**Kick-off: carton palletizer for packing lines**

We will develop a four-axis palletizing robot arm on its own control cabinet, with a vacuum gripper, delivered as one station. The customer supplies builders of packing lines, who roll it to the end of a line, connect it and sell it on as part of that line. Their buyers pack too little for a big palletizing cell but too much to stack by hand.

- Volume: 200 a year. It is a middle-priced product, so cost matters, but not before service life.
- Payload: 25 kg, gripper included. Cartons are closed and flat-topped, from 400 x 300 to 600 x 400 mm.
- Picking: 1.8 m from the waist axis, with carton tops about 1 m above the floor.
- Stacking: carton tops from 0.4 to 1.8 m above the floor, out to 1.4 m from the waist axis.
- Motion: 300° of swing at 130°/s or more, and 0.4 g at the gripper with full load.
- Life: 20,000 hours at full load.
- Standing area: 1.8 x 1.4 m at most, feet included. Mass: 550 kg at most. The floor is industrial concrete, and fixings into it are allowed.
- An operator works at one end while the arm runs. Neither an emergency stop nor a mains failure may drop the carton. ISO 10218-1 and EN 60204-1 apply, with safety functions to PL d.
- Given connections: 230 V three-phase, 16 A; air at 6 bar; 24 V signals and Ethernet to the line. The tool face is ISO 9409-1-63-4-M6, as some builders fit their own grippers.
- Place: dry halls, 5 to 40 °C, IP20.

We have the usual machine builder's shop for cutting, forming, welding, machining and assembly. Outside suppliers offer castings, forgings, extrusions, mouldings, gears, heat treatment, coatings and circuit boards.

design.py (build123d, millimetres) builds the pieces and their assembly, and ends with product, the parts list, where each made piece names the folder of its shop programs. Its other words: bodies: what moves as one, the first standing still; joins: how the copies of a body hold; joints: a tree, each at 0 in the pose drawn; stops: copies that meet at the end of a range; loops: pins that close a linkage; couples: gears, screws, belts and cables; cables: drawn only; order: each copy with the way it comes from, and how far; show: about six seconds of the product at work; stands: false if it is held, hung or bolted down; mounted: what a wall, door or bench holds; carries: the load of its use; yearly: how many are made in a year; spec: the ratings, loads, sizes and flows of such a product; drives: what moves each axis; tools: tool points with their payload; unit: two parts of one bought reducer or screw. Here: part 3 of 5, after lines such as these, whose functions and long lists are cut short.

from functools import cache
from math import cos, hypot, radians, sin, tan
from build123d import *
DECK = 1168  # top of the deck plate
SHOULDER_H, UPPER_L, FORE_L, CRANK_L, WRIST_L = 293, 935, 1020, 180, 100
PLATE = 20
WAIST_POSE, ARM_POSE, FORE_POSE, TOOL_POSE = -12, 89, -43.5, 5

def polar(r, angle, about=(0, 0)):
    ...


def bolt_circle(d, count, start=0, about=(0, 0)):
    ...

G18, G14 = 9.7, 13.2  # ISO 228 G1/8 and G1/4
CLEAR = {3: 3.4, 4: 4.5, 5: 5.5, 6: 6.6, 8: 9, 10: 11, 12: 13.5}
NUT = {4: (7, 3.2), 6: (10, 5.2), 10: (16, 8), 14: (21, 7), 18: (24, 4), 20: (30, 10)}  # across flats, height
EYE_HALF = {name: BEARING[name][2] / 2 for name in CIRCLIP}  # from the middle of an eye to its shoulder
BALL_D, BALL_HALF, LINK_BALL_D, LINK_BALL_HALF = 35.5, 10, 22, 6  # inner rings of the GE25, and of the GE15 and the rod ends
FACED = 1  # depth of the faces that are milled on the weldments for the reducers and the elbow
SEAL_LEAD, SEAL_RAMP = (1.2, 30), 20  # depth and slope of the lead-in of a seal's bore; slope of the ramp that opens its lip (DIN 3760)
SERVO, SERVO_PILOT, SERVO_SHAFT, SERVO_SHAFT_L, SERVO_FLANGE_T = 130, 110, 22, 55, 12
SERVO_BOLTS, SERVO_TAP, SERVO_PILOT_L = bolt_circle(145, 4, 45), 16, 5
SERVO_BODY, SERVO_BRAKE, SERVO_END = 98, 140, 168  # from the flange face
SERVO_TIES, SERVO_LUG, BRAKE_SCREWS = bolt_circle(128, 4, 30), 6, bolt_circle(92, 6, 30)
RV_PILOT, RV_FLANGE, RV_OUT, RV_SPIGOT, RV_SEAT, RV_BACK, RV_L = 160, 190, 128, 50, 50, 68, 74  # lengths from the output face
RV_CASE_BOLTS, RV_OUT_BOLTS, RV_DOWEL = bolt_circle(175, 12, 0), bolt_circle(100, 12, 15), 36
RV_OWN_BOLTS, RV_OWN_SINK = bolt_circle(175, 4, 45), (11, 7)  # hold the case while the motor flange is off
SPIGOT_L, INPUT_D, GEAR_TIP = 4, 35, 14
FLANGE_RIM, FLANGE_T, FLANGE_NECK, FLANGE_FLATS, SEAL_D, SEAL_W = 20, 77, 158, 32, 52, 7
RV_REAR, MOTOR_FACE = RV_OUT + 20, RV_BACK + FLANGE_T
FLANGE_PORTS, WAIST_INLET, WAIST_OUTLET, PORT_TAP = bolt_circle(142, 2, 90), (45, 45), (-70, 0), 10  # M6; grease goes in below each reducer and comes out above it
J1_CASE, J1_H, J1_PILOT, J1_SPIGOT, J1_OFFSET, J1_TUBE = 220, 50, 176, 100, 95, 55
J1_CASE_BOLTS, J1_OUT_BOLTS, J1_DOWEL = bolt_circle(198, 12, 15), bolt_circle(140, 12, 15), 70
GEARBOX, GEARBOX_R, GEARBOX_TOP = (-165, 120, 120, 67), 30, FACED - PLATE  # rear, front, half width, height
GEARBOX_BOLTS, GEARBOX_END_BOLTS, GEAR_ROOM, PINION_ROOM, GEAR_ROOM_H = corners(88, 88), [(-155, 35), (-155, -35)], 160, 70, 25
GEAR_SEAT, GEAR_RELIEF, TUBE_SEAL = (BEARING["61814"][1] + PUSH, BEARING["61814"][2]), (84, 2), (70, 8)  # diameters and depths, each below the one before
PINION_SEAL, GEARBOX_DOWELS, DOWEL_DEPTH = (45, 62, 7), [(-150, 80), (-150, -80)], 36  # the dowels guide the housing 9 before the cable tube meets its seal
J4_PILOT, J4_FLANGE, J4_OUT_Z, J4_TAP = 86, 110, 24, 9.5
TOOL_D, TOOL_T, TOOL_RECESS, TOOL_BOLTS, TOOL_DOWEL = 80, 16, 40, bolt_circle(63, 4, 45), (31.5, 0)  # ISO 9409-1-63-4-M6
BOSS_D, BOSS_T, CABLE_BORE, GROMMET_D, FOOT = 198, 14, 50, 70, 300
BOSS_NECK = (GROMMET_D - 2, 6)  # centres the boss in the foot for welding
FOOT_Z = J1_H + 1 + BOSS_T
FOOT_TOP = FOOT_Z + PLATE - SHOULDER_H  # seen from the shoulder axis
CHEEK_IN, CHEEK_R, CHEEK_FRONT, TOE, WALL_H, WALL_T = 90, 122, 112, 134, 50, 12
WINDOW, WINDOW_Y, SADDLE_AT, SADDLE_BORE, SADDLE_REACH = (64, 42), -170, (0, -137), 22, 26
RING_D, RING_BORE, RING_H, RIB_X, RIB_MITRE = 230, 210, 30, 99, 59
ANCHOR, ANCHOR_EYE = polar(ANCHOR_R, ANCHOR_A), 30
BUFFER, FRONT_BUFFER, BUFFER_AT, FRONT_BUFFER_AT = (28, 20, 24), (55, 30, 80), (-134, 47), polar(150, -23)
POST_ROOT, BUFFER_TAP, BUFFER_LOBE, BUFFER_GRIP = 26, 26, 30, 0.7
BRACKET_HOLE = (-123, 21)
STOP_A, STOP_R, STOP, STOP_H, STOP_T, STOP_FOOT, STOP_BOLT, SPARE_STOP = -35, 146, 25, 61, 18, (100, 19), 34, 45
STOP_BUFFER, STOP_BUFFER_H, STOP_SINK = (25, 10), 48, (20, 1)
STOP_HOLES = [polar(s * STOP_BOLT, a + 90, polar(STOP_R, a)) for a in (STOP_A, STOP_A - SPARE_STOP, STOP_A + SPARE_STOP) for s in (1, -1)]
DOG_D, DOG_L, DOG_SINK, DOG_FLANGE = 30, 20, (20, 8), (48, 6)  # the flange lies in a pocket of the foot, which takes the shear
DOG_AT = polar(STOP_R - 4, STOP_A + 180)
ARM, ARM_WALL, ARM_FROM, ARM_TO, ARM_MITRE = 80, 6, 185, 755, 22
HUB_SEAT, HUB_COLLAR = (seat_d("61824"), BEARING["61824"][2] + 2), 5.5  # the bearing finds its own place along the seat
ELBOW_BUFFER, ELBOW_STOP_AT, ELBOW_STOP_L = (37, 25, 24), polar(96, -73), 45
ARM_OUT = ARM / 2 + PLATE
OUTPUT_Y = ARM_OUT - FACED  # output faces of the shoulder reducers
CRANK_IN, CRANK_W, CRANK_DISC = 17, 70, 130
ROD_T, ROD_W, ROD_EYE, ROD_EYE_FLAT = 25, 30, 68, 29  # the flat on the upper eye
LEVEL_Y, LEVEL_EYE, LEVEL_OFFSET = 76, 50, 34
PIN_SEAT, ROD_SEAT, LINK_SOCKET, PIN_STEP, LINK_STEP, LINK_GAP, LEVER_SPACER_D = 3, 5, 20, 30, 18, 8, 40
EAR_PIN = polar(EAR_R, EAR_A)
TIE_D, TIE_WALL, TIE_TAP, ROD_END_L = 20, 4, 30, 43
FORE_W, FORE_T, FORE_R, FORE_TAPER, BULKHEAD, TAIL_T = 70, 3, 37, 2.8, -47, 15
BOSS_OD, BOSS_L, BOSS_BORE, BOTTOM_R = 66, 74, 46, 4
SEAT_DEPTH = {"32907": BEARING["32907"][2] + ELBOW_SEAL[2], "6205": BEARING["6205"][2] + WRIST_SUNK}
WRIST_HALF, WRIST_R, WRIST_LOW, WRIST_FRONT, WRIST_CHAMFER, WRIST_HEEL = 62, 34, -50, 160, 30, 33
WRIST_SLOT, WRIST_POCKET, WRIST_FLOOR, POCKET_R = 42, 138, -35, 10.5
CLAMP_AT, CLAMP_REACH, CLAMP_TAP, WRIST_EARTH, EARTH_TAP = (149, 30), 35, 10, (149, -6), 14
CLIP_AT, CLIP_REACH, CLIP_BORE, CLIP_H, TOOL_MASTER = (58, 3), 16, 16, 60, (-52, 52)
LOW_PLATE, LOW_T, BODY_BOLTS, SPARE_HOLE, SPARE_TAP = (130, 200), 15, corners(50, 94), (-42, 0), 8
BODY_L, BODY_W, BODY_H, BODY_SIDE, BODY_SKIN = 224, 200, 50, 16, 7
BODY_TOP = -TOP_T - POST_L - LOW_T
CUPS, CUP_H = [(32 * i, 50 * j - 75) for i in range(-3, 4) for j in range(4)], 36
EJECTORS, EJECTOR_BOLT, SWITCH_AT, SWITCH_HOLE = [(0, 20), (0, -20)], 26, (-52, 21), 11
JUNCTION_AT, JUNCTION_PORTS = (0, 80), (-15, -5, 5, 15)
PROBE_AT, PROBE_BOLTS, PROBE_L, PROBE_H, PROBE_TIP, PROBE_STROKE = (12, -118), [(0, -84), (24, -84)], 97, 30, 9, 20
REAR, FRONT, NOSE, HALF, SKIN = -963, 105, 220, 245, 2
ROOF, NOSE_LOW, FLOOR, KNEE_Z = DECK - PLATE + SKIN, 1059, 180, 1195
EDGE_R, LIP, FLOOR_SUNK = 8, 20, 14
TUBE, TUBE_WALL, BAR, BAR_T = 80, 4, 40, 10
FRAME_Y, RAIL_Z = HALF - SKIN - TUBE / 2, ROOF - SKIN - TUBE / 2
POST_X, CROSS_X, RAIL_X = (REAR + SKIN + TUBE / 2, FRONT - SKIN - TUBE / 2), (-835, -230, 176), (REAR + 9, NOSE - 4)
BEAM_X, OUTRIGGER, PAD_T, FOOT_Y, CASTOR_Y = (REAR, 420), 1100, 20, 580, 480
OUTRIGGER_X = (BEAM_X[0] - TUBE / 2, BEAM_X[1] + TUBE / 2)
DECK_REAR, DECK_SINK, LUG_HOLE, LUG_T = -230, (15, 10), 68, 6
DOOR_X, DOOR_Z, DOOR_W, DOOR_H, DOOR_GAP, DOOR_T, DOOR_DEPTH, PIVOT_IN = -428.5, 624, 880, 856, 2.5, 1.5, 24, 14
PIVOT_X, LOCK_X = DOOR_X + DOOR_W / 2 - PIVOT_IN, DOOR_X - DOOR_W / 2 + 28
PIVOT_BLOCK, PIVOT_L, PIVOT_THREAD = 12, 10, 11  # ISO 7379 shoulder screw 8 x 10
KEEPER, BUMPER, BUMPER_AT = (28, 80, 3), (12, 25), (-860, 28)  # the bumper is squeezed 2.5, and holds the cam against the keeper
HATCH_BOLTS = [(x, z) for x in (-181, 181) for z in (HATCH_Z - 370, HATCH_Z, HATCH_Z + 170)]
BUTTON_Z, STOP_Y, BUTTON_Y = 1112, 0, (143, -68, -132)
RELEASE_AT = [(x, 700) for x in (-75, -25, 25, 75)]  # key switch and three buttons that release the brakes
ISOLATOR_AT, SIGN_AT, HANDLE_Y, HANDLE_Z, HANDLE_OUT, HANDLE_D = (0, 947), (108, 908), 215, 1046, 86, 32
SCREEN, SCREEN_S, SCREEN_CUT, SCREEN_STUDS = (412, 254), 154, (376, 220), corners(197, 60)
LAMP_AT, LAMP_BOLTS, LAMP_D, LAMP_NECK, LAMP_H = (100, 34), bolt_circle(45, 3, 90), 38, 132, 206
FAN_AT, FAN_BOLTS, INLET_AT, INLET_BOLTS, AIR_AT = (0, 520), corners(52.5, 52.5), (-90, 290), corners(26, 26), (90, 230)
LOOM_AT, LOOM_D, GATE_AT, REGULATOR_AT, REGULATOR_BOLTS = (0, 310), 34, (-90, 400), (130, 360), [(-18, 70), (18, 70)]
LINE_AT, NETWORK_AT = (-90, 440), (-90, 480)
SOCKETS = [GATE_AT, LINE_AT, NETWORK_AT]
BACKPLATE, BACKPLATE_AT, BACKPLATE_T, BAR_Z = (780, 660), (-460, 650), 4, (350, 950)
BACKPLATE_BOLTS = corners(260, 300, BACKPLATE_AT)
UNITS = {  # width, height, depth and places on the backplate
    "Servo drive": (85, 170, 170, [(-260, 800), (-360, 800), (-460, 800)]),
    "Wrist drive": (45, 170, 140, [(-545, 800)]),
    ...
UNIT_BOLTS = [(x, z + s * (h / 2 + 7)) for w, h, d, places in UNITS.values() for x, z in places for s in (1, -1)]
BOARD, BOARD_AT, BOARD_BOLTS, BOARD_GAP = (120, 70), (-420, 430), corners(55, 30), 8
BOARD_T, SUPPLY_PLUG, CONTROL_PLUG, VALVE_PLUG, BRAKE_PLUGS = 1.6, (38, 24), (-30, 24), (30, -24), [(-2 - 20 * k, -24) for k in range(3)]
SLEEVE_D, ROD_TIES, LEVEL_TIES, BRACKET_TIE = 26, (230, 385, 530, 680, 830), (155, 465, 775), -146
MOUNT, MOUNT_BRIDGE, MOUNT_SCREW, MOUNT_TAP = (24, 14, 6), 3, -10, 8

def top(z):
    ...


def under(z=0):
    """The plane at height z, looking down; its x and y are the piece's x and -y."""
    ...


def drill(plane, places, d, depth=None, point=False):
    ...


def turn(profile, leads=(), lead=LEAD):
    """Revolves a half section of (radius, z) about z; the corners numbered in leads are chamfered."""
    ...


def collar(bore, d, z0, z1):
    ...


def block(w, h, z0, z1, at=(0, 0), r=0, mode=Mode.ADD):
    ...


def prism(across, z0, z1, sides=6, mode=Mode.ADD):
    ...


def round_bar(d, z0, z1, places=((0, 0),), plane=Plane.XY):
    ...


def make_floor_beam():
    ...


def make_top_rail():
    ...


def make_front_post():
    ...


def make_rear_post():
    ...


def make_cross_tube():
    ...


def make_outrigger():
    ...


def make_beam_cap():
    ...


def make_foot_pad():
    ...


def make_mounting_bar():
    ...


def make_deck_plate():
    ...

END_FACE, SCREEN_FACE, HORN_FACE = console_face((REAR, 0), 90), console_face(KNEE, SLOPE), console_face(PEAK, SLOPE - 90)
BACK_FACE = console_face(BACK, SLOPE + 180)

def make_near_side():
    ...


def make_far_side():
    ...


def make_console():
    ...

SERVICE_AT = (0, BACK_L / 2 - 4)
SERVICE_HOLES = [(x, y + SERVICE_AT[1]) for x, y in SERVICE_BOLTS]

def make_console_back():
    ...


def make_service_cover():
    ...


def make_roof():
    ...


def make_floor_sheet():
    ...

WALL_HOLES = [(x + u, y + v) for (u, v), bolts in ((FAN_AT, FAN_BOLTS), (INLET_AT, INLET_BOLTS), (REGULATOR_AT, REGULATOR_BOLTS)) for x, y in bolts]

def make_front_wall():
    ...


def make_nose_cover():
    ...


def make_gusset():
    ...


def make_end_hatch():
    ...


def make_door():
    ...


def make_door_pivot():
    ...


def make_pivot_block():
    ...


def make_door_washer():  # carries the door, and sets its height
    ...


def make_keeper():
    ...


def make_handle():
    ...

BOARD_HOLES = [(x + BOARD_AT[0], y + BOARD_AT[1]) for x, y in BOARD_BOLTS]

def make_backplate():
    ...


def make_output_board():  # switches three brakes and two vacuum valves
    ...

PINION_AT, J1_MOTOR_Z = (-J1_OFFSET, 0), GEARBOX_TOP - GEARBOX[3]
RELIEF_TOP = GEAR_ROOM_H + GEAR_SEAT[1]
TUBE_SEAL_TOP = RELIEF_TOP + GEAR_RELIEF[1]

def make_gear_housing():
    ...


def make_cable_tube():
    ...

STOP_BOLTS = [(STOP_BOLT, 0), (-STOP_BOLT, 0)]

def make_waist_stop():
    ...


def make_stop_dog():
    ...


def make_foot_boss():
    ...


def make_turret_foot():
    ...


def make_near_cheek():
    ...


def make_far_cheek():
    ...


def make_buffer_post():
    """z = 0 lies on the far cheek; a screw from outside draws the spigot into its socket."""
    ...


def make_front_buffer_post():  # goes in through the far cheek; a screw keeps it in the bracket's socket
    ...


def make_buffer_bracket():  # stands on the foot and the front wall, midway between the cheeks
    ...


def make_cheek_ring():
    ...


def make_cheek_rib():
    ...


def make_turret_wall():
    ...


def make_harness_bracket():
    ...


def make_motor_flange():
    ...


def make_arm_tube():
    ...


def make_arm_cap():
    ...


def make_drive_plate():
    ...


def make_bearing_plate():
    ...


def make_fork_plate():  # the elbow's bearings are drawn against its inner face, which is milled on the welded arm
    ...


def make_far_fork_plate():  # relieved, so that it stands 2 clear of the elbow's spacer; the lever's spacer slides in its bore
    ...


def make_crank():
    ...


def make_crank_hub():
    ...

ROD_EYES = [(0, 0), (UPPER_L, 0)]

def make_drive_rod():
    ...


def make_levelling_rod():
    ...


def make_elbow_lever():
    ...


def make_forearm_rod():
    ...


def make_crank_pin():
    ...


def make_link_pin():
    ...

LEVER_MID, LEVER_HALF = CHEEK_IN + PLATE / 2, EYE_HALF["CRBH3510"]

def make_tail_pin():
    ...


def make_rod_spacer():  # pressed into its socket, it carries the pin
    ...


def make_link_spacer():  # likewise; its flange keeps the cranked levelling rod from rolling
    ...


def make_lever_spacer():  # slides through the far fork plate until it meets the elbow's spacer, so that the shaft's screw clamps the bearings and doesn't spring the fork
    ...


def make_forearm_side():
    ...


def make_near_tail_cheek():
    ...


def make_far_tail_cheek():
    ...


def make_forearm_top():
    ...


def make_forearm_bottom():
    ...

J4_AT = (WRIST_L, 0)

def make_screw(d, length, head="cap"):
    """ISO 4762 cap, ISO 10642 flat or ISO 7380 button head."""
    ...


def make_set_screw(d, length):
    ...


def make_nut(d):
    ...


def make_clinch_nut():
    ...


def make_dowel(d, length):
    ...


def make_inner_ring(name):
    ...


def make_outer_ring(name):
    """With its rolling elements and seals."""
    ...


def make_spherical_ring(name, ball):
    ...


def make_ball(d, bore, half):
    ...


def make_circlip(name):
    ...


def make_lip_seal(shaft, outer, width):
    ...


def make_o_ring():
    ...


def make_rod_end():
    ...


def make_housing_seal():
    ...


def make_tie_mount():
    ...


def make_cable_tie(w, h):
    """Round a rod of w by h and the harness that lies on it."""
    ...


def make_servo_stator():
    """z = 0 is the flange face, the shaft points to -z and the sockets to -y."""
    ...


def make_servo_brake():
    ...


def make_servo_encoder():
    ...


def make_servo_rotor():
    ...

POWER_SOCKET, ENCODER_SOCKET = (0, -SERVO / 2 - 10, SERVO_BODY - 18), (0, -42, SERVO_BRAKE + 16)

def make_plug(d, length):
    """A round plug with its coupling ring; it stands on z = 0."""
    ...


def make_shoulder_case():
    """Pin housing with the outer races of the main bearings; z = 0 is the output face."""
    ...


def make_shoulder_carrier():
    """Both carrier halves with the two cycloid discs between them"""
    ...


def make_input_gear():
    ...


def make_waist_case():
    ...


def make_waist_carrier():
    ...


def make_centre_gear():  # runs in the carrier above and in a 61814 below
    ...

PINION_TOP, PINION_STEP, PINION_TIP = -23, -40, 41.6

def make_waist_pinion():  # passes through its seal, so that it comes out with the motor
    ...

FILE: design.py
# ================================================================ bought: fittings and electrics
@cache
def make_cup():
    with BuildPart() as cup:
        turn([(2.5, 6), (G18 / 2, 6), (G18 / 2, 0), (8, 0), (8, -5), (13, -9), (13, -13), (9, -17), (14.5, -22), (14.5, -25), (10, -29), (15.5, -CUP_H + 1), (15.5, -CUP_H), (14, -CUP_H), (8, -29),
              (12.5, -23.5), (7, -17), (11, -11), (2.5, -6)])
    return cup.part


@cache
def make_sealing_plug(d, length, head, key):
    with BuildPart() as plug:
        turn([(0, -length), (d / 2, -length), (d / 2, 0), (head / 2, 0), (head / 2, 2), (head / 2 - 1, 3), (0, 3)])
        prism(key, -2, 3, mode=Mode.SUBTRACT)
    return plug.part


@cache
def make_push_elbow():
    with BuildPart() as elbow:
        turn([(0, -6), (G18 / 2, -6), (G18 / 2, 0), (7.5, 0), (7.5, 7), (8.5, 7), (8.5, 30), (0, 30)], (6,), 3)
        round_bar(15, 0, 18, [(0, 22)], Plane.YZ)
        drill(under(-6), [(0, 0)], 6, 31)
        drill(Plane.YZ.offset(18), [(0, 22)], 8.2, 20)
    return elbow.part


@cache
def make_ejector():
    with BuildPart() as ejector:
        block(66, 24, 0, 14, r=2)
        block(40, 22, 14, 28, r=2)
        drill(top(14), [(EJECTOR_BOLT, 0), (-EJECTOR_BOLT, 0)], CLEAR[4])
    return ejector.part


def make_junction_box():
    with BuildPart() as box:
        block(62, 22, 0, 14, r=3)
        round_bar(9, 11, 17, [(x, 7) for x in JUNCTION_PORTS], Plane.XZ)
        drill(top(14), [(EJECTOR_BOLT, 0), (-EJECTOR_BOLT, 0)], CLEAR[4])
    return box.part


def make_vacuum_switch():
    with BuildPart() as switch:
        block(16, 34, 0, 4, r=2)
        block(16, 18, 4, 23, r=2)
        drill(top(4), [(0, 13), (0, -13)], CLEAR[3])
    return switch.part


def make_probe():
    mouth = PROBE_TIP + PROBE_STROKE - PROBE_L
    with BuildPart() as probe:
        turn([(4.05, mouth), (7.5, mouth), (7.5, -45), (9, -45), (9, 18), (6, 18), (6, PROBE_H), (0, PROBE_H), (0, -15), (5.55, -15), (5.55, -40), (4.05, -40)])
    return probe.part


def make_probe_plunger():  # the carton pushes it in as the bellows shorten
    with BuildPart() as plunger:
        turn([(0, -PROBE_L), (6, -PROBE_L), (6, PROBE_TIP - PROBE_L), (4, PROBE_TIP - PROBE_L), (4, -40), (5.5, -40), (5.5, -36), (0, -36)], (1,), 2)
    return plunger.part


@cache
def make_buffer(d, shank, length, grip=BUFFER_GRIP):
    with BuildPart() as buffer:
        turn(collar(shank - grip, d, 0, length))
    return buffer.part


@cache
def make_waist_buffer():
    with BuildPart() as buffer:
        turn(collar(0, STOP_BUFFER[0], 0, STOP_BUFFER[1]), (2,), 1.5)
        round_bar(6, -8, 0)
    return buffer.part


@cache
def make_door_bumper():
    with BuildPart() as bumper:
        turn(collar(0, BUMPER[0], 0, BUMPER[1]), (2,), 1.5)
    return bumper.part


def make_clip_post():
    with BuildPart() as post:
        prism(7, 0, CLIP_H)
        round_bar(4, -8, 0)
        drill(top(CLIP_H), [(0, 0)], 4, 11)
    return post.part


def make_hose_clip():
    with BuildPart() as clip:
        block(10, CLIP_REACH, 0, 3, (0, CLIP_REACH / 2 - 5), 2)
        round_bar(CLIP_BORE + 4, 0, 10, [(0, CLIP_REACH)])
        drill(top(10), [(0, CLIP_REACH)], CLIP_BORE)
        drill(top(3), [(0, 0)], CLEAR[4])
    return clip.part


@cache
def make_saddle():
    with BuildPart() as saddle:
        block(28, 18, 0, 5, r=4)
        for s in (1, -1):
            block(6, 14, 5, 12, (s * 10, 0), 2)
        block(10, 9, 0, 5, (0, -12))
        round_bar(SADDLE_BORE + 5, 0, 12, [(0, -SADDLE_REACH)])
        drill(top(12), [(0, -SADDLE_REACH)], SADDLE_BORE)
        drill(top(5), [(0, 0)], CLEAR[5])
    return saddle.part


def make_sleeve_clamp():
    with BuildPart() as clamp:
        block(CLAMP_REACH, 14, 0, 5, (CLAMP_REACH / 2 - 8, 0), 3)
        round_bar(SLEEVE_D + 7, 0, 12, [(CLAMP_REACH, 0)])
        drill(top(12), [(CLAMP_REACH, 0)], SLEEVE_D + 1)
        drill(top(5), [(0, 0)], CLEAR[5])
    return clamp.part


@cache
def make_levelling_foot():
    with BuildPart() as foot:
        turn([(0, 0), (50, 0), (50, 10), (20, 22), (10, 22), (10, 135), (0, 135)], (2, 5), 1.5)
        prism(24, 22, 36)
        block(80, 36, 0, LUG_T, (45, 0), 16)
        drill(top(LUG_T), [(LUG_HOLE, 0)], CLEAR[12])
    return foot.part


@cache
def make_floor_anchor():
    with BuildPart() as anchor:
        turn([(0, -LUG_T), (6, -LUG_T), (6, 0), (12, 0), (12, 2), (0, 2)])
        prism(17, 2, 10)
    return anchor.part


@cache
def make_castor():
    """Swivel castor, lifted clear of the floor by the levelling feet"""
    with BuildPart() as castor:
        turn([(0, -14), (26, -14), (26, 0), (6, 0), (6, PAD_T), (0, PAD_T)])
        with BuildSketch(Plane.XZ):
            Polygon((-22, -14), (12, -52), (30, -52), (24, -14), align=None)
        extrude(amount=20, both=True)
        round_bar(50, -15, 15, [(20, -45)], Plane.XZ)
    return castor.part


@cache
def make_unit(name):
    """A panel unit with its two mounting ears and its terminal rows."""
    w, h, d, _ = UNITS[name]
    with BuildPart() as unit:
        block(w, h, 0, d - 10, r=2)
        block(min(w, 30), h + 26, 0, 3, r=2)
        for s in (1, -1):
            block(w - 6, h / 4, d - 10, d, (0, s * h / 4), 1)
        drill(top(3), [(0, s * (h / 2 + 7)) for s in (1, -1)], CLEAR[4])
    return unit.part


@cache
def make_board_spacer():
    with BuildPart() as post:
        prism(5.5, 0, BOARD_GAP)
        round_bar(3, -5, 0)
        drill(top(BOARD_GAP), [(0, 0)], 3, 6)
    return post.part


def make_touchscreen():
    with BuildPart() as screen:
        block(*SCREEN, 0, 5, r=4)
        block(SCREEN_CUT[0] - 2, SCREEN_CUT[1] - 2, -45, 0, r=4)
        round_bar(4, -10, 0, SCREEN_STUDS)
        block(SCREEN[0] - 50, SCREEN[1] - 50, 4, 5, r=1, mode=Mode.SUBTRACT)
    return screen.part


def make_lamp_base():
    with BuildPart() as base:
        turn([(0, 0), (28, 0), (28, 4), (10, 4), (10, 56), (8, 58), (8, 72), (LAMP_D / 2, 72), (LAMP_D / 2, LAMP_NECK), (0, LAMP_NECK)])
        drill(top(LAMP_NECK), [(0, 0)], 30, 10)
        drill(top(LAMP_NECK - 5), [(0, 0)], 32, 3)
        round_bar(32, -11, 11, [(0, 28)], Plane.YZ)
        for side in (Plane.YZ.offset(11), Plane.YZ.offset(-8)):
            drill(side, [(0, 28)], 10, 3)  # the hinge's pivot
        drill(top(4), LAMP_BOLTS, CLEAR[4], 4)
    return base.part


def make_lamp_lens():
    with BuildPart() as lens:
        turn(collar(0, LAMP_D, LAMP_NECK, LAMP_H), (2,), 3)
        round_bar(30, LAMP_NECK - 8, LAMP_NECK)
        round_bar(32, LAMP_NECK - 8, LAMP_NECK - 5)
    return lens.part


@cache
def make_panel_head(kind):
    """The head of a 22 mm panel device, with its barrel."""
    with BuildPart() as head:
        turn(collar(8, 22, -14, 0))
        if kind == "stop":
            turn([(0, 0), (15, 0), (15, 20), (20, 22), (20, 33), (16, 37), (0, 38)])
        elif kind == "key":
            turn(collar(0, 30, 0, 20), (2,), 3)
            block(2.5, 22, 20, 44, r=1)
        elif kind == "isolator":
            turn(collar(0, 50, 0, 18), (2,), 3)
            block(14, 52, 18, 38, r=4)
            block(14, 34, 26, 35, mode=Mode.SUBTRACT)  # for padlocks
        else:
            turn([(0, 0), (15, 0), (15, 9), (12, 10), (12, 15), (10, 17), (0, 17)])
    return head.part


@cache
def make_contact_block(w, depth):
    with BuildPart() as contacts:
        round_bar(30, -10, 0)
        block(w, w, -depth, -10, r=2)
        drill(top(0), [(0, 0)], 22, 14)
    return contacts.part


def make_isolator_plate():
    with BuildPart() as plate:
        block(64, 64, 0, 6, r=3)
        block(60, 60, 4, 6, r=1, mode=Mode.SUBTRACT)
        drill(top(4), [(0, 0)], 22.5)
    return plate.part


@cache
def make_legend_plate():
    with BuildPart() as plate:
        block(27, 18, 0, 1, r=1)
    return plate.part


@cache
def make_earth_stud():
    with BuildPart() as stud:
        turn([(0, 0), (6, 0), (6, 3), (3, 3), (3, 14), (0, 14)], (4,))
    return stud.part


@cache
def make_toothed_washer():
    with BuildPart() as washer:
        turn(collar(6.4, 11, 0, 0.7))
    return washer.part


def make_loom_clamp():
    """Holds the foot of the twist loop on the waist axis; its stem points to +x."""
    with BuildPart() as clamp:
        turn(collar(LOOM_D, LOOM_D + 12, -10, 10))
        round_bar(14, LOOM_D / 2 + 2, FRONT - SKIN, plane=Plane.YZ)
        drill(Plane.YZ.offset(FRONT - SKIN), [(0, 0)], 6, 14)
    return clamp.part


def make_grommet():
    """Grips the head of the twist loop."""
    with BuildPart() as grommet:
        turn([(LOOM_D / 2, BOSS_NECK[1] + 1), (GROMMET_D / 2 + 0.2, BOSS_NECK[1] + 1), (GROMMET_D / 2 + 0.2, PLATE), (41, PLATE), (41, PLATE + 3), (LOOM_D / 2 + 7, PLATE + 3), (LOOM_D / 2, PLATE - 3)])
    return grommet.part


def make_stop_guard():
    with BuildPart() as guard:
        block(62, 72, 0, 40, r=26)
        fillet(guard.edges().group_by(Axis.Z)[-1], 3)
        block(54, 64, 2, 40, r=22, mode=Mode.SUBTRACT)
        block(70, 34, 16, 40, mode=Mode.SUBTRACT)
        drill(top(2), [(0, 0)], 22.5)
    return guard.part


def make_sign():
    with BuildPart() as sign:
        turn(collar(0, 112, 0, 5), (2,), 2)
        drill(top(5), [(0, 0)], 100, 1.5)
        block(8, 12, 0, 3, (0, 57), 3)  # hanger
    return sign.part


def make_document_frame():
    with BuildPart() as frame:
        block(235, 322, 0, 2, r=3)
        block(201, 288, 0, 2, mode=Mode.SUBTRACT)
    return frame.part


LOCK_L, LOCK_CUP = DOOR_DEPTH + KEEPER[2], (16, -6)  # the cam bears on the keeper's back; bore and floor of the cup that takes the key


@cache
def make_lock_barrel():
    with BuildPart() as barrel:
        turn([(LOCK_CUP[0] / 2, 4), (LOCK_CUP[0] / 2, LOCK_CUP[1]), (6.05, LOCK_CUP[1]), (6.05, -LOCK_L), (10, -LOCK_L), (10, 0), (14, 0), (14, 4)], (7,), 1.5)
    return barrel.part


@cache
def make_lock_nut():
    with BuildPart() as nut:
        prism(27, 0, 5)
        drill(top(0), [(0, 0)], 20)
    return nut.part


@cache
def make_lock_plug():
    """Its pin and two bits lie sunk in the barrel, where only the key turns them (EN 60204-1, 6.2.2); the key pulls the door open."""
    cup, floor = LOCK_CUP
    with BuildPart() as plug:
        round_bar(12, -LOCK_L - 0.05, floor + 0.05)
        round_bar(cup - 0.4, floor + 0.05, floor + 2)
        round_bar(5, floor + 2, 3)
        block(2.5, 12, floor + 2, 2)
        block(8, 8, -LOCK_L - 3, -LOCK_L - 0.05)
        drill(under(-LOCK_L - 3), [(0, 0)], 5, 10)
    return plug.part


@cache
def make_lock_cam():
    with BuildPart() as cam:
        block(44, 18, -LOCK_L - 3.05, -LOCK_L - 0.05, (-13, 0), 4)
        with BuildSketch(Plane.YZ.offset(-12)), Locations((0, -LOCK_L - 0.05)):
            for s in (1, -1):
                Polygon(*[(3 * s, 0), (9 * s, -2), (9 * s, 0)][::s], align=None)  # ramps
        extrude(amount=-23, mode=Mode.SUBTRACT)
        block(8.04, 8.04, -LOCK_L - 4, 0, mode=Mode.SUBTRACT)
    return cam.part


def make_filter_fan():
    with BuildPart() as fan:
        block(120, 120, 0, 6, r=5)
        turn([(0, 6), (58, 6), (56, 22), (0, 22)])
        round_bar(110, -38, 0)
        drill(top(6), FAN_BOLTS, CLEAR[4])
    return fan.part


def make_mains_inlet():
    with BuildPart() as inlet:
        block(66, 66, 0, 5, r=5)
        turn([(0, -24), (23, -24), (23, 0), (28, 5), (28, 45), (25, 45), (25, 10), (0, 10)])
        round_bar(5, 10, 36, bolt_circle(26, 4))
        drill(top(5), INLET_BOLTS, CLEAR[4])
    return inlet.part


def make_air_inlet():
    with BuildPart() as inlet:
        turn([(0, -16), (8, -16), (8, 3), (7, 3), (7, 22), (0, 22)])
        prism(20, 0, 6)
        drill(top(0), [(0, 0)], 8.2)
    return inlet.part


def make_air_regulator():
    with BuildPart() as regulator:
        block(52, 60, 0, 3, (0, 50), 3)
        block(40, 44, 0, 46, (0, 10), 3)
        round_bar(34, -10, 85, [(0, 25)], Plane.XZ)  # filter bowl
        round_bar(26, -58, -30, [(0, 27)], Plane.XZ)  # knob
        drill(top(3), REGULATOR_BOLTS, CLEAR[4])
    return regulator.part


@cache
def make_panel_socket():
    with BuildPart() as socket:
        turn([(0, -14), (8, -14), (8, 0), (6, 0), (6, 14), (4, 14), (4, 6), (0, 6)])
        prism(20, 0, 4)
    return socket.part


def make_bulkhead_nut():
    with BuildPart() as nut:
        prism(20, 0, 5)
        drill(top(0), [(0, 0)], 16)
    return nut.part


# ================================================================ frames: x forward, y up, z to the near side, unless said
FLIP, SIDEWAYS = Rot(180, 0, 0), Rot(90, 0, 0)
ON_DECK, BASE = Pos(0, 0, DECK), Pos(0, 0, DECK - FACED)  # z up
TURRET = BASE * Rot(0, 0, WAIST_POSE)  # z up

SHOULDER = TURRET * Pos(0, 0, SHOULDER_H) * SIDEWAYS
UPPER, CRANK = SHOULDER * Rot(0, 0, ARM_POSE), SHOULDER * Rot(0, 0, FORE_POSE + 180)
ELBOW = SHOULDER * Pos(*polar(UPPER_L, ARM_POSE))
FORE = ELBOW * Rot(0, 0, FORE_POSE)
WRIST = ELBOW * Pos(*polar(FORE_L, FORE_POSE))
DRIVE_ROD = SHOULDER * Pos(*polar(-CRANK_L, FORE_POSE)) * Rot(0, 0, ARM_POSE)
LEVEL_ROD = SHOULDER * Pos(*ANCHOR, -LEVEL_Y) * Rot(0, 0, ARM_POSE)
FORE_ROD = ELBOW * Pos(*EAR_PIN, -LEVEL_Y) * Rot(0, 0, FORE_POSE)
HAND = WRIST * Rot(-90, 0, 0)  # z up
J4 = HAND * Pos(*J4_AT, WRIST_LOW)
TOOL = J4 * Pos(0, 0, -J4_OUT_Z - TOOL_T) * Rot(0, 0, TOOL_POSE)  # z up
ALONG_X = Plane((0, 0, 0), (0, 1, 0), (1, 0, 0)).location  # lays a tube along x, with its +y face toward +z


def near(d, at=(0, 0)):
    return Pos(*at, d)


def far(d, at=(0, 0)):
    return Pos(*at, -d) * Rot(0, 180, 0)


def copies(piece, places):
    return [place * piece for place in places]


def spread(frame, points, z=0, flip=False):
    return [frame * Pos(*p, z) * (FLIP if flip else Pos()) for p in points]


J1_MOTOR, HOUSING = ON_DECK * Pos(*PINION_AT, J1_MOTOR_Z) * Rot(0, 0, -90) * Rot(0, 180, 0), ON_DECK * near(GEARBOX_TOP)
WAIST_STOP = ON_DECK * Rot(0, 0, STOP_A) * Pos(STOP_R, 0) * Rot(0, 0, 90)  # z up, x along the dog's way
WAIST_BUFFERS = [WAIST_STOP * Pos(s * STOP_T / 2, 0, STOP_BUFFER_H) * Rot(0, 90 * s, 0) for s in (1, -1)]
BACK_POST, FRONT_POST = spread(SHOULDER, [BUFFER_AT, FRONT_BUFFER_AT], -CHEEK_IN)
RV = [SHOULDER * near(OUTPUT_Y), SHOULDER * far(OUTPUT_Y)]
RV_OUTPUT = [UPPER * near(OUTPUT_Y), CRANK * far(OUTPUT_Y)]
MOTORS = [J1_MOTOR] + [rv * Pos(0, 0, MOTOR_FACE) for rv in RV]
J4_MOTOR = HAND * Pos(*J4_AT, WRIST_FLOOR)
LINK_PINS = [*spread(LEVEL_ROD, ROD_EYES, LINK_BALL_HALF), FORE_ROD * near(LINK_BALL_HALF), FORE_ROD * far(LINK_BALL_HALF, (FORE_L, 0))]
ROD_ENDS = [FORE_ROD, FORE_ROD * Pos(FORE_L, 0) * Rot(0, 0, 180)]
END, SCREEN_AT, LAMP = SIDEWAYS * END_FACE.location, SIDEWAYS * SCREEN_FACE.location * Pos(0, SCREEN_S), SIDEWAYS * HORN_FACE.location * Pos(*LAMP_AT)
HORN_BACK, WALL = SIDEWAYS * BACK_FACE.location, Plane.YZ.offset(FRONT).location
PANEL = SIDEWAYS * near(TUBE / 2 - FRAME_Y + BAR_T + BACKPLATE_T)
DOORS = [Pos(DOOR_X, -s * HALF, DOOR_Z) * Rot(90 * s, 0, 0) for s in (1, -1)]
PIVOTS = [Pos(PIVOT_X, s * (HALF - PIVOT_IN), z) * turned for s in (-1, 1) for z, turned in ((FLOOR, Pos()), (RAIL_Z - TUBE / 2, FLIP))]
EARTHS = [PANEL * near(-BACKPLATE_T, (-30, BAR_Z[0])), END * near(-SKIN, (-100, 860)) * FLIP, TURRET * near(FOOT_Z + PLATE, (-92, 0)),
          *[Pos(PIVOT_X - 120, s * (HALF - DOOR_T), 270) * Rot(90 * s, 0, 0) for s in (-1, 1)]]
LOCKS = [door * Pos(LOCK_X - DOOR_X, 0) for door in DOORS]
PADS = [Pos(x, 0, FLOOR - TUBE - PAD_T) * Rot(0, 0, a) for x in OUTRIGGER_X for a in (0, 180)]
FEET = [pad * Pos(0, FOOT_Y, TUBE + PAD_T - FLOOR) for pad in PADS]
BODY = TOOL * Pos(0, 0, BODY_TOP - BODY_H / 2)
BODY_ENDS = [BODY * Rot(0, 0, a) * Plane.YZ.offset(BODY_L / 2).location for a in (0, 180)]
LOW_TOP = TOOL * Pos(0, 0, BODY_TOP + LOW_T)
WRIST_TOP, PINION = HAND * near(WRIST_R), ON_DECK * Pos(*PINION_AT) * Rot(0, 0, 90)
DRIVE_EYES, LEVEL_EYES, LEVER_EYE = spread(DRIVE_ROD, ROD_EYES), spread(LEVEL_ROD, ROD_EYES), ELBOW * near(-LEVER_MID)
ELBOW_SEATS = [ELBOW * side(BOSS_L / 2 - SEAT_DEPTH["32907"]) for side in (near, far)]
WRIST_SEATS = [WRIST * side(BOSS_L / 2 - SEAT_DEPTH["6205"]) for side in (near, far)]
TIE_MOUNTS = [LEVEL_ROD * Pos(s, LEVEL_OFFSET + ROD_W / 2) * Rot(-90, 0, 0) for s in LEVEL_TIES]

if __name__ == "__main__":
    assembly = Compound(children=[
        *copies(make_floor_beam(), [Pos(0, s * FRAME_Y, FLOOR - TUBE / 2) * ALONG_X for s in (-1, 1)]),  # Floor beam
        *copies(make_outrigger(), [Pos(x, 0, FLOOR - TUBE / 2) * SIDEWAYS for x in OUTRIGGER_X]),  # Outrigger
        *copies(make_beam_cap(), [Pos(x, 0, FLOOR - TUBE / 2) * Rot(a, 0, 0) * near(OUTRIGGER / 2) for x in OUTRIGGER_X for a in (-90, 90)]),  # Beam cap
        *copies(make_foot_pad(), PADS),  # Foot pad
        *copies(make_front_post(), [Pos(POST_X[1], s * FRAME_Y) for s in (-1, 1)]),  # Front post
        *copies(make_rear_post(), [Pos(POST_X[0], s * FRAME_Y) * Rot(0, 0, 90) for s in (-1, 1)]),  # Rear post
        *copies(make_top_rail(), [Pos(0, s * FRAME_Y, RAIL_Z) * FLIP * ALONG_X for s in (-1, 1)]),  # Top rail
        *copies(make_cross_tube(), [Pos(x, 0, RAIL_Z) * SIDEWAYS for x in CROSS_X]),  # Cross tube
        *copies(make_mounting_bar(), [Pos(0, FRAME_Y - TUBE / 2 - BAR_T / 2, z) * SIDEWAYS * ALONG_X for z in BAR_Z]),  # Mounting bar
        *copies(make_keeper(), [door * Pos(POST_X[0] + TUBE / 2 - DOOR_X, 0, -LOCK_L) for door in DOORS]),  # Keeper
        *copies(make_pivot_block(), PIVOTS),  # Pivot block
        ON_DECK * make_deck_plate(),  # Deck plate-1
        Pos(0, 0, FLOOR - FLOOR_SUNK) * make_floor_sheet(),  # Floor sheet-1
        SIDEWAYS * near(HALF) * make_near_side(),  # Near side-1
        SIDEWAYS * near(-HALF) * make_far_side(),  # Far side-1
        SIDEWAYS * make_console(),  # Console-1
        HORN_BACK * make_console_back(),  # Console back-1
        Pos(0, 0, ROOF) * make_roof(),  # Roof-1
        WALL * make_front_wall(),  # Front wall-1
        SIDEWAYS * make_nose_cover(),  # Nose cover-1
        *copies(make_gusset(), [SIDEWAYS * near(s * (HALF - EDGE_R - 5) - 5, (FRONT, NOSE_LOW)) for s in (1, -1)]),  # Gusset
        Pos(REAR, 0, HANDLE_Z) * make_handle(),  # Handle-1
        *copies(make_clinch_nut(), spread(LAMP, LAMP_BOLTS, -SKIN, True) + spread(HORN_BACK, SERVICE_HOLES, -SKIN, True) + spread(WALL, WALL_HOLES, -SKIN, True)),  # Clinch nut
        *copies(make_levelling_foot(), FEET),  # Levelling foot
        *copies(make_floor_anchor(), [foot * near(LUG_T, (LUG_HOLE, 0)) for foot in FEET]),  # Floor anchor
        *copies(make_nut(20), [pad * Pos(0, FOOT_Y, PAD_T) for pad in PADS]),  # Foot nut
        *copies(make_castor(), [pad * Pos(0, CASTOR_Y) for pad in PADS]),  # Castor
        *copies(make_door(), DOORS),  # Door
        *copies(make_door_pivot(), [pivot * near(PIVOT_BLOCK + PIVOT_L) for pivot in PIVOTS]),  # Door pivot
        *copies(make_door_washer(), [pivot * near(PIVOT_BLOCK) for pivot in PIVOTS[::2]]),  # Door washer
        *copies(make_door_bumper(), [p for door in DOORS for p in spread(door, [(BUMPER_AT[0] - DOOR_X, s * BUMPER_AT[1]) for s in (1, -1)], -DOOR_T, True)]),  # Door bumper
        *copies(make_lock_barrel(), LOCKS),  # Lock barrel
        *copies(make_lock_nut(), [lock * near(-DOOR_T - 5) for lock in LOCKS]),  # Lock nut
        *copies(make_lock_plug(), LOCKS),  # Lock plug
        *copies(make_lock_cam(), LOCKS),  # Lock cam
        *copies(make_screw(5, 8, "button"), [lock * near(-LOCK_L - 3.05) * FLIP for lock in LOCKS]),  # Cam screw
        DOORS[0] * Pos(-725 - DOOR_X, 854 - DOOR_Z) * make_document_frame(),  # Document frame-1
        END * make_end_hatch(),  # End hatch-1
        *copies(make_screw(4, 8, "button"), spread(END, HATCH_BOLTS)),  # Hatch screw
        END * Pos(*SIGN_AT) * make_sign(),  # Sign-1
        END * Pos(*ISOLATOR_AT) * make_isolator_plate(),  # Isolator plate-1
        END * near(4, ISOLATOR_AT) * make_panel_head("isolator"),  # Isolator knob-1
        *copies(make_legend_plate(), spread(END, [(-y, BUTTON_Z + 27) for y in BUTTON_Y])),  # Legend plate
        *copies(make_earth_stud(), EARTHS),  # Earth stud
        *copies(make_toothed_washer(), [stud * near(3) for stud in EARTHS] + [WRIST_TOP * Pos(*WRIST_EARTH)]),  # Earth washer
        *copies(make_nut(6), [stud * near(3.7) for stud in EARTHS]),  # Earth nut
        END * near(-SKIN, ISOLATOR_AT) * make_contact_block(50, 60),  # Isolator contacts-1
        END * Pos(-STOP_Y, BUTTON_Z) * make_stop_guard(),  # Stop guard-1
        END * near(2, (-STOP_Y, BUTTON_Z)) * make_panel_head("stop"),  # Emergency stop-1
        *copies(make_panel_head("button"), spread(END, [(-BUTTON_Y[k], BUTTON_Z) for k in (0, 2)])),  # Green button
        END * Pos(-BUTTON_Y[1], BUTTON_Z) * make_panel_head("button"),  # Red button-1
        END * Pos(*RELEASE_AT[0]) * make_panel_head("key"),  # Release key-1
        *copies(make_panel_head("button"), spread(END, RELEASE_AT[1:])),  # Release button
        *copies(make_contact_block(30, 42), spread(END, [(-y, BUTTON_Z) for y in (STOP_Y, *BUTTON_Y)] + RELEASE_AT, -SKIN)),  # Contact block
        SCREEN_AT * make_touchscreen(),  # Touchscreen-1
        *copies(make_nut(4), spread(SCREEN_AT, SCREEN_STUDS, -SKIN, True)),  # Screen nut
        LAMP * make_lamp_base(),  # Lamp base-1
        LAMP * make_lamp_lens(),  # Lamp lens-1
        *copies(make_screw(4, 10), spread(LAMP, LAMP_BOLTS, 4)),  # Lamp screw
        HORN_BACK * Pos(*SERVICE_AT) * make_service_cover(),  # Service cover-1
        *copies(make_screw(4, 8, "button"), spread(HORN_BACK, SERVICE_HOLES, SKIN)),  # Cover screw
        WALL * Pos(*FAN_AT) * make_filter_fan(),  # Filter fan-1
        WALL * Pos(*INLET_AT) * make_mains_inlet(),  # Mains inlet-1
        WALL * Pos(*REGULATOR_AT) * make_air_regulator(),  # Air regulator-1
        *copies(make_screw(4, 12), spread(WALL, WALL_HOLES[:4], 6) + spread(WALL, WALL_HOLES[4:8], 5) + spread(WALL, WALL_HOLES[8:], 3)),  # Wall screw
        Pos(0, *LOOM_AT) * make_loom_clamp(),  # Loom clamp-1
        WALL * Pos(*LOOM_AT) * make_screw(6, 12),  # Clamp screw-1
        WALL * Pos(*AIR_AT) * make_air_inlet(),  # Air inlet-1
        WALL * near(-SKIN - 5, AIR_AT) * make_bulkhead_nut(),  # Air nut-1
        WALL * Pos(*GATE_AT) * make_panel_socket(),  # Gate socket-1
        WALL * Pos(*LINE_AT) * make_panel_socket(),  # Line socket-1
        WALL * Pos(*NETWORK_AT) * make_panel_socket(),  # Network socket-1
        *copies(make_bulkhead_nut(), spread(WALL, SOCKETS, -SKIN - 5)),  # Socket nut
        PANEL * near(-BACKPLATE_T) * make_backplate(),  # Backplate-1
        *copies(make_screw(6, 12), spread(PANEL, BACKPLATE_BOLTS)),  # Backplate screw
        *copies(make_unit("Servo drive"), spread(PANEL, UNITS["Servo drive"][3])),  # Servo drive
        *copies(make_unit("Wrist drive"), spread(PANEL, UNITS["Wrist drive"][3])),  # Wrist drive
        *copies(make_unit("Controller"), spread(PANEL, UNITS["Controller"][3])),  # Controller
        *copies(make_unit("Axis monitor"), spread(PANEL, UNITS["Axis monitor"][3])),  # Axis monitor
        *copies(make_unit("Breaker"), spread(PANEL, UNITS["Breaker"][3])),  # Breaker
        *copies(make_unit("Mains filter"), spread(PANEL, UNITS["Mains filter"][3])),  # Mains filter
        *copies(make_unit("Contactor"), spread(PANEL, UNITS["Contactor"][3])),  # Contactor
        *copies(make_unit("Safety relay"), spread(PANEL, UNITS["Safety relay"][3])),  # Safety relay
        *copies(make_unit("Power supply"), spread(PANEL, UNITS["Power supply"][3])),  # Power supply
        *copies(make_unit("Supply buffer"), spread(PANEL, UNITS["Supply buffer"][3])),  # Supply buffer
        *copies(make_unit("Distribution block"), spread(PANEL, UNITS["Distribution block"][3])),  # Distribution block
        *copies(make_unit("Wrist breaker"), spread(PANEL, UNITS["Wrist breaker"][3])),  # Wrist breaker
        *copies(make_unit("Brake resistor"), spread(PANEL, UNITS["Brake resistor"][3])),  # Brake resistor
        *copies(make_unit("Fuse block"), spread(PANEL, UNITS["Fuse block"][3])),  # Fuse block
        *copies(make_unit("Earth block"), spread(PANEL, UNITS["Earth block"][3])),  # Earth block
        *copies(make_screw(4, 8), spread(PANEL, UNIT_BOLTS, 3)),  # Unit screw
        *copies(make_board_spacer(), spread(PANEL, BOARD_HOLES)),  # Board spacer
        PANEL * near(BOARD_GAP, BOARD_AT) * make_output_board(),  # Output board-1
        *copies(make_screw(3, 6), spread(PANEL, BOARD_HOLES, BOARD_GAP + BOARD_T)),  # Board screw

        BASE * make_waist_case(),  # Waist case-1
        TURRET * make_waist_carrier(),  # Waist carrier-1
        BASE * make_centre_gear(),  # Centre gear-1
        HOUSING * near(-RELIEF_TOP) * make_outer_ring("61814"),  # Gear outer ring-1
        HOUSING * near(-RELIEF_TOP) * make_inner_ring("61814"),  # Gear inner ring-1
        PINION * make_waist_pinion(),  # Waist pinion-1
        PINION * near(PINION_TOP) * make_screw(6, 20, "flat"),  # Pinion screw-1
        *copies(make_screw(8, 30), spread(ON_DECK, J1_CASE_BOLTS, DECK_SINK[1] - PLATE, True)),  # Waist screw
        TURRET * near(J1_H + 1 + SPIGOT_L) * make_cable_tube(),  # Cable tube-1
        HOUSING * make_gear_housing(),  # Gear housing-1
        HOUSING * make_housing_seal(),  # Housing seal-1
        HOUSING * near(-TUBE_SEAL_TOP - SEAL_LEAD[0] - TUBE_SEAL[1]) * make_lip_seal(J1_TUBE, *TUBE_SEAL),  # Tube seal-1
        PINION * near(GEARBOX_TOP - GEAR_ROOM_H - SEAL_LEAD[0] - PINION_SEAL[2]) * make_lip_seal(*PINION_SEAL),  # Pinion seal-1
        *copies(make_dowel(8, DOWEL_DEPTH - GEARBOX_TOP), spread(HOUSING, GEARBOX_DOWELS, -DOWEL_DEPTH)),  # Housing dowel
        *copies(make_screw(8, 35), spread(ON_DECK, GEARBOX_BOLTS) + spread(ON_DECK, GEARBOX_END_BOLTS, -DECK_SINK[1])),  # Housing screw
        *copies(make_sealing_plug(6, 8, 10, 3), [ON_DECK * far(-J1_MOTOR_Z, WAIST_INLET), TURRET * near(FOOT_Z, WAIST_OUTLET)] + [p for rv in RV for p in spread(rv, FLANGE_PORTS, RV_BACK + FLANGE_FLATS)]),  # Grease plug
        WAIST_STOP * SIDEWAYS * near(-STOP / 2) * make_waist_stop(),  # Waist stop-1
        *copies(make_screw(12, 35), spread(WAIST_STOP, STOP_BOLTS, STOP_FOOT[1] - STOP_SINK[1])),  # Stop screw
        *copies(make_waist_buffer(), WAIST_BUFFERS),  # Waist buffer
        *copies(make_set_screw(12, 16), spread(ON_DECK, STOP_HOLES[2:])),  # Deck plug

        TURRET * near(J1_H + 1) * make_foot_boss(),  # Foot boss-1
        TURRET * near(FOOT_Z) * make_turret_foot(),  # Turret foot-1
        SHOULDER * near(CHEEK_IN) * make_near_cheek(),  # Near cheek-1
        SHOULDER * near(-CHEEK_IN - PLATE) * make_far_cheek(),  # Far cheek-1
        *copies(make_cheek_ring(), [SHOULDER * side(CHEEK_IN + PLATE) for side in (near, far)]),  # Cheek ring
        *copies(make_cheek_rib(), [TURRET * Rot(0, 0, a) * Pos(RIB_X, s * (CHEEK_IN + PLATE + RING_H / 2), FOOT_Z + PLATE) for a in (0, 180) for s in (1, -1)]),  # Cheek rib
        *copies(make_turret_wall(), spread(SHOULDER, [(x, FOOT_TOP + WALL_H / 2) for x in (WALL_T / 2 - CHEEK_R, TOE - WALL_T / 2)])),  # Turret wall
        SHOULDER * near(-PLATE / 2) * make_buffer_bracket(),  # Buffer bracket-1
        *copies(make_screw(10, 50), spread(TURRET, J1_OUT_BOLTS, FOOT_Z + PLATE)),  # Turret screw
        *copies(make_dowel(8, 20), [TURRET * near(J1_H - 7, (J1_DOWEL, 0)), RV_OUTPUT[0] * near(-12, (RV_DOWEL, 0))]),  # Dowel
        TURRET * near(FOOT_Z) * make_grommet(),  # Grommet-1
        TURRET * near(FOOT_Z, DOG_AT) * FLIP * make_stop_dog(),  # Stop dog-1
        TURRET * near(FOOT_Z - DOG_L + DOG_SINK[1], DOG_AT) * FLIP * make_screw(12, 30),  # Dog screw-1
        BACK_POST * make_buffer_post(),  # Buffer post-1
        FRONT_POST * near(-PLATE) * make_front_buffer_post(),  # Front buffer post-1
        BACK_POST * near(POST_ROOT) * make_buffer(*BUFFER),  # Buffer-1
        FRONT_POST * make_buffer(*FRONT_BUFFER, -0.2),  # Front buffer-1
        *copies(make_screw(12, 40), [BACK_POST * far(PLATE + 3), SHOULDER * near(PLATE / 2, FRONT_BUFFER_AT)]),  # Buffer screw
        SHOULDER * near(-CHEEK_IN - PLATE - 3) * make_harness_bracket(),  # Harness bracket-1
        *copies(make_saddle(), [SHOULDER * side(CHEEK_IN + PLATE, SADDLE_AT) for side in (near, far)]),  # Cable saddle
        *copies(make_screw(5, 12), [SHOULDER * side(CHEEK_IN + PLATE + 5, SADDLE_AT) for side in (near, far)] + [SHOULDER * far(CHEEK_IN + PLATE + 3, BRACKET_HOLE)]),  # Saddle screw
        SHOULDER * near(-CHEEK_IN - PLATE - 1.5, (BRACKET_TIE, 0)) * Rot(0, 90, 0) * make_cable_tie(3, 20),  # Bracket tie-1

        *copies(make_shoulder_case(), RV),  # Shoulder case
        *copies(make_screw(6, 25), [p for rv in RV for p in spread(rv, RV_OWN_BOLTS, RV_BACK - RV_OWN_SINK[1])]),  # Case screw
        *copies(make_shoulder_carrier(), RV_OUTPUT),  # Shoulder carrier
        *copies(make_input_gear(), RV),  # Input gear
        *copies(make_screw(6, 90), [rv * near(GEAR_TIP) * FLIP for rv in RV]),  # Gear screw
        *copies(make_o_ring(), [rv * near(RV_BACK + 2.7) for rv in RV]),  # Flange seal
        *copies(make_screw(10, 70), spread(RV_OUTPUT[0], RV_OUT_BOLTS, RV_BACK - 13)),  # Arm screw
        *copies(make_screw(10, 90), spread(RV_OUTPUT[1], RV_OUT_BOLTS, RV_BACK - 13)),  # Crank screw
        *copies(make_motor_flange(), [rv * near(RV_BACK) for rv in RV]),  # Motor flange
        *copies(make_lip_seal(INPUT_D, SEAL_D, SEAL_W), [rv * near(RV_BACK + FLANGE_RIM) * FLIP for rv in RV]),  # Shaft seal
        *copies(make_screw(8, 55), [p for rv in RV for p in spread(rv, RV_CASE_BOLTS, RV_BACK + FLANGE_RIM)]),  # Flange screw
        *copies(make_servo_stator(), MOTORS),  # Servo stator
        *copies(make_servo_rotor(), MOTORS),  # Servo rotor
        *copies(make_servo_brake(), MOTORS),  # Servo brake
        *copies(make_servo_encoder(), MOTORS),  # Servo encoder
        *copies(make_screw(4, 4), [p for m in MOTORS for p in spread(m, SERVO_TIES, SERVO_BODY + SERVO_LUG) + spread(m, BRAKE_SCREWS, SERVO_BRAKE)]),  # Servo screw
        *copies(make_plug(34, 64), [m * Pos(*POWER_SOCKET) * SIDEWAYS for m in MOTORS]),  # Power plug
        *copies(make_plug(20, 62), [m * Pos(*ENCODER_SOCKET) * SIDEWAYS for m in MOTORS]),  # Encoder plug
        *copies(make_screw(8, 25), [p for m in MOTORS for p in spread(m, SERVO_BOLTS, SERVO_FLANGE_T)]),  # Motor screw

        UPPER * Rot(0, 90, 0) * make_arm_tube(),  # Arm tube-1
        *copies(make_arm_cap(), [UPPER * Rot(0, 90, 0) * near(z) for z in (ARM_FROM + 3, ARM_TO - 21)]),  # Arm cap
        UPPER * near(ARM / 2) * make_drive_plate(),  # Drive plate-1
        UPPER * near(-ARM_OUT) * make_bearing_plate(),  # Bearing plate-1
        UPPER * near(ARM / 2, (UPPER_L, 0)) * make_fork_plate(),  # Fork plate-1
        UPPER * near(-ARM / 2, (UPPER_L, 0)) * FLIP * make_far_fork_plate(),  # Far fork plate-1
        UPPER * near(-ARM_OUT, ELBOW_STOP_AT) * make_dowel(ELBOW_BUFFER[1], ELBOW_STOP_L),  # Elbow stop pin-1
        UPPER * near(-ARM / 2, ELBOW_STOP_AT) * make_buffer(*ELBOW_BUFFER),  # Elbow buffer-1
        UPPER * far(CRANK_IN + PLATE + HUB_COLLAR) * make_outer_ring("61824"),  # Hub outer ring-1
        UPPER * far(CRANK_IN + PLATE + HUB_COLLAR) * make_inner_ring("61824"),  # Hub inner ring-1
        CRANK * far(CRANK_IN + PLATE) * make_crank_hub(),  # Crank hub-1
        CRANK * near(-CRANK_IN - PLATE) * make_crank(),  # Crank-1
        RV_OUTPUT[1] * near(-32, (RV_DOWEL, 0)) * make_dowel(8, 40),  # Crank dowel-1

        DRIVE_ROD * near(-ROD_T / 2) * make_drive_rod(),  # Drive rod-1
        *copies(make_spherical_ring("GE25", BALL_D), DRIVE_EYES),  # Rod outer ring
        *copies(make_ball(BALL_D, 25, BALL_HALF), DRIVE_EYES),  # Rod inner ring
        *copies(make_circlip("GE25"), [e * near(EYE_HALF["GE25"]) for e in DRIVE_EYES]),  # Rod circlip
        *copies(make_rod_spacer(), [e * near(-CRANK_IN) for e in DRIVE_EYES]),  # Rod spacer
        DRIVE_ROD * near(BALL_HALF) * make_crank_pin(),  # Crank pin-1
        DRIVE_ROD * near(BALL_HALF + 8) * make_screw(12, 55, "flat"),  # Crank pin screw-1
        DRIVE_EYES[1] * near(BALL_HALF) * make_tail_pin(),  # Tail pin-1
        DRIVE_EYES[1] * near(FORE_W / 2 + 3) * make_screw(10, 70, "flat"),  # Tail pin screw-1

        LEVEL_ROD * near(-PLATE / 2) * make_levelling_rod(),  # Levelling rod-1
        *copies(make_spherical_ring("GE15", LINK_BALL_D), LEVEL_EYES),  # Link outer ring
        *copies(make_ball(LINK_BALL_D, 15, LINK_BALL_HALF), LEVEL_EYES),  # Link inner ring
        *copies(make_circlip("GE15"), [e * near(EYE_HALF["GE15"]) for e in LEVEL_EYES]),  # Link circlip
        *copies(make_link_pin(), LINK_PINS),  # Link pin
        *copies(make_link_spacer(), [p * near(-2 * LINK_BALL_HALF - LINK_GAP) for p in LINK_PINS]),  # Link spacer
        *copies(make_screw(8, 40, "flat"), [p * near(4) for p in LINK_PINS]),  # Link screw
        ELBOW * near(-CHEEK_IN - PLATE) * make_elbow_lever(),  # Elbow lever-1
        LEVER_EYE * near(-LEVER_HALF) * make_outer_ring("CRBH3510"),  # Lever outer ring-1
        LEVER_EYE * near(-LEVER_HALF) * make_inner_ring("CRBH3510"),  # Lever inner ring-1
        LEVER_EYE * near(LEVER_HALF) * make_circlip("CRBH3510"),  # Lever circlip-1
        ELBOW * far(ARM_OUT) * make_lever_spacer(),  # Lever spacer-1
        FORE_ROD * ALONG_X * near(ROD_END_L) * make_forearm_rod(),  # Forearm rod-1
        ROD_ENDS[0] * make_rod_end(),  # Rod end-1
        ROD_ENDS[1] * make_rod_end(),  # Left rod end-1
        ROD_ENDS[0] * make_ball(LINK_BALL_D, 15, LINK_BALL_HALF),  # Rod end ball-1
        ROD_ENDS[1] * make_ball(LINK_BALL_D, 15, LINK_BALL_HALF),  # Left rod end ball-1
        ROD_ENDS[0] * ALONG_X * near(ROD_END_L - NUT[14][1]) * make_nut(14),  # Rod nut-1
        ROD_ENDS[1] * ALONG_X * near(ROD_END_L - NUT[14][1]) * make_nut(14),  # Left rod nut-1
        *copies(make_cable_tie(TIE_D, TIE_D), [FORE_ROD * ALONG_X * near(s) for s in ROD_TIES]),  # Rod tie
        *copies(make_tie_mount(), TIE_MOUNTS),  # Tie mount
        *copies(make_screw(4, 12, "flat"), [mount * near(MOUNT[2], (MOUNT_SCREW, 0)) for mount in TIE_MOUNTS]),  # Mount screw

        *copies(make_cable_tie(MOUNT_BRIDGE, MOUNT[1]), [mount * near(MOUNT[2] - MOUNT_BRIDGE / 2) * Rot(0, -90, 0) for mount in TIE_MOUNTS]),  # Link tie

        *copies(make_forearm_side(), [FORE * near(z) for z in (FORE_W / 2 - FORE_T, -FORE_W / 2)]),  # Forearm side
        FORE * make_forearm_top(),  # Forearm top-1
        FORE * make_forearm_bottom(),  # Forearm bottom-1
        FORE * near(CRANK_IN) * make_near_tail_cheek(),  # Near tail cheek-1
        FORE * near(-CRANK_IN - TAIL_T) * make_far_tail_cheek(),  # Far tail cheek-1
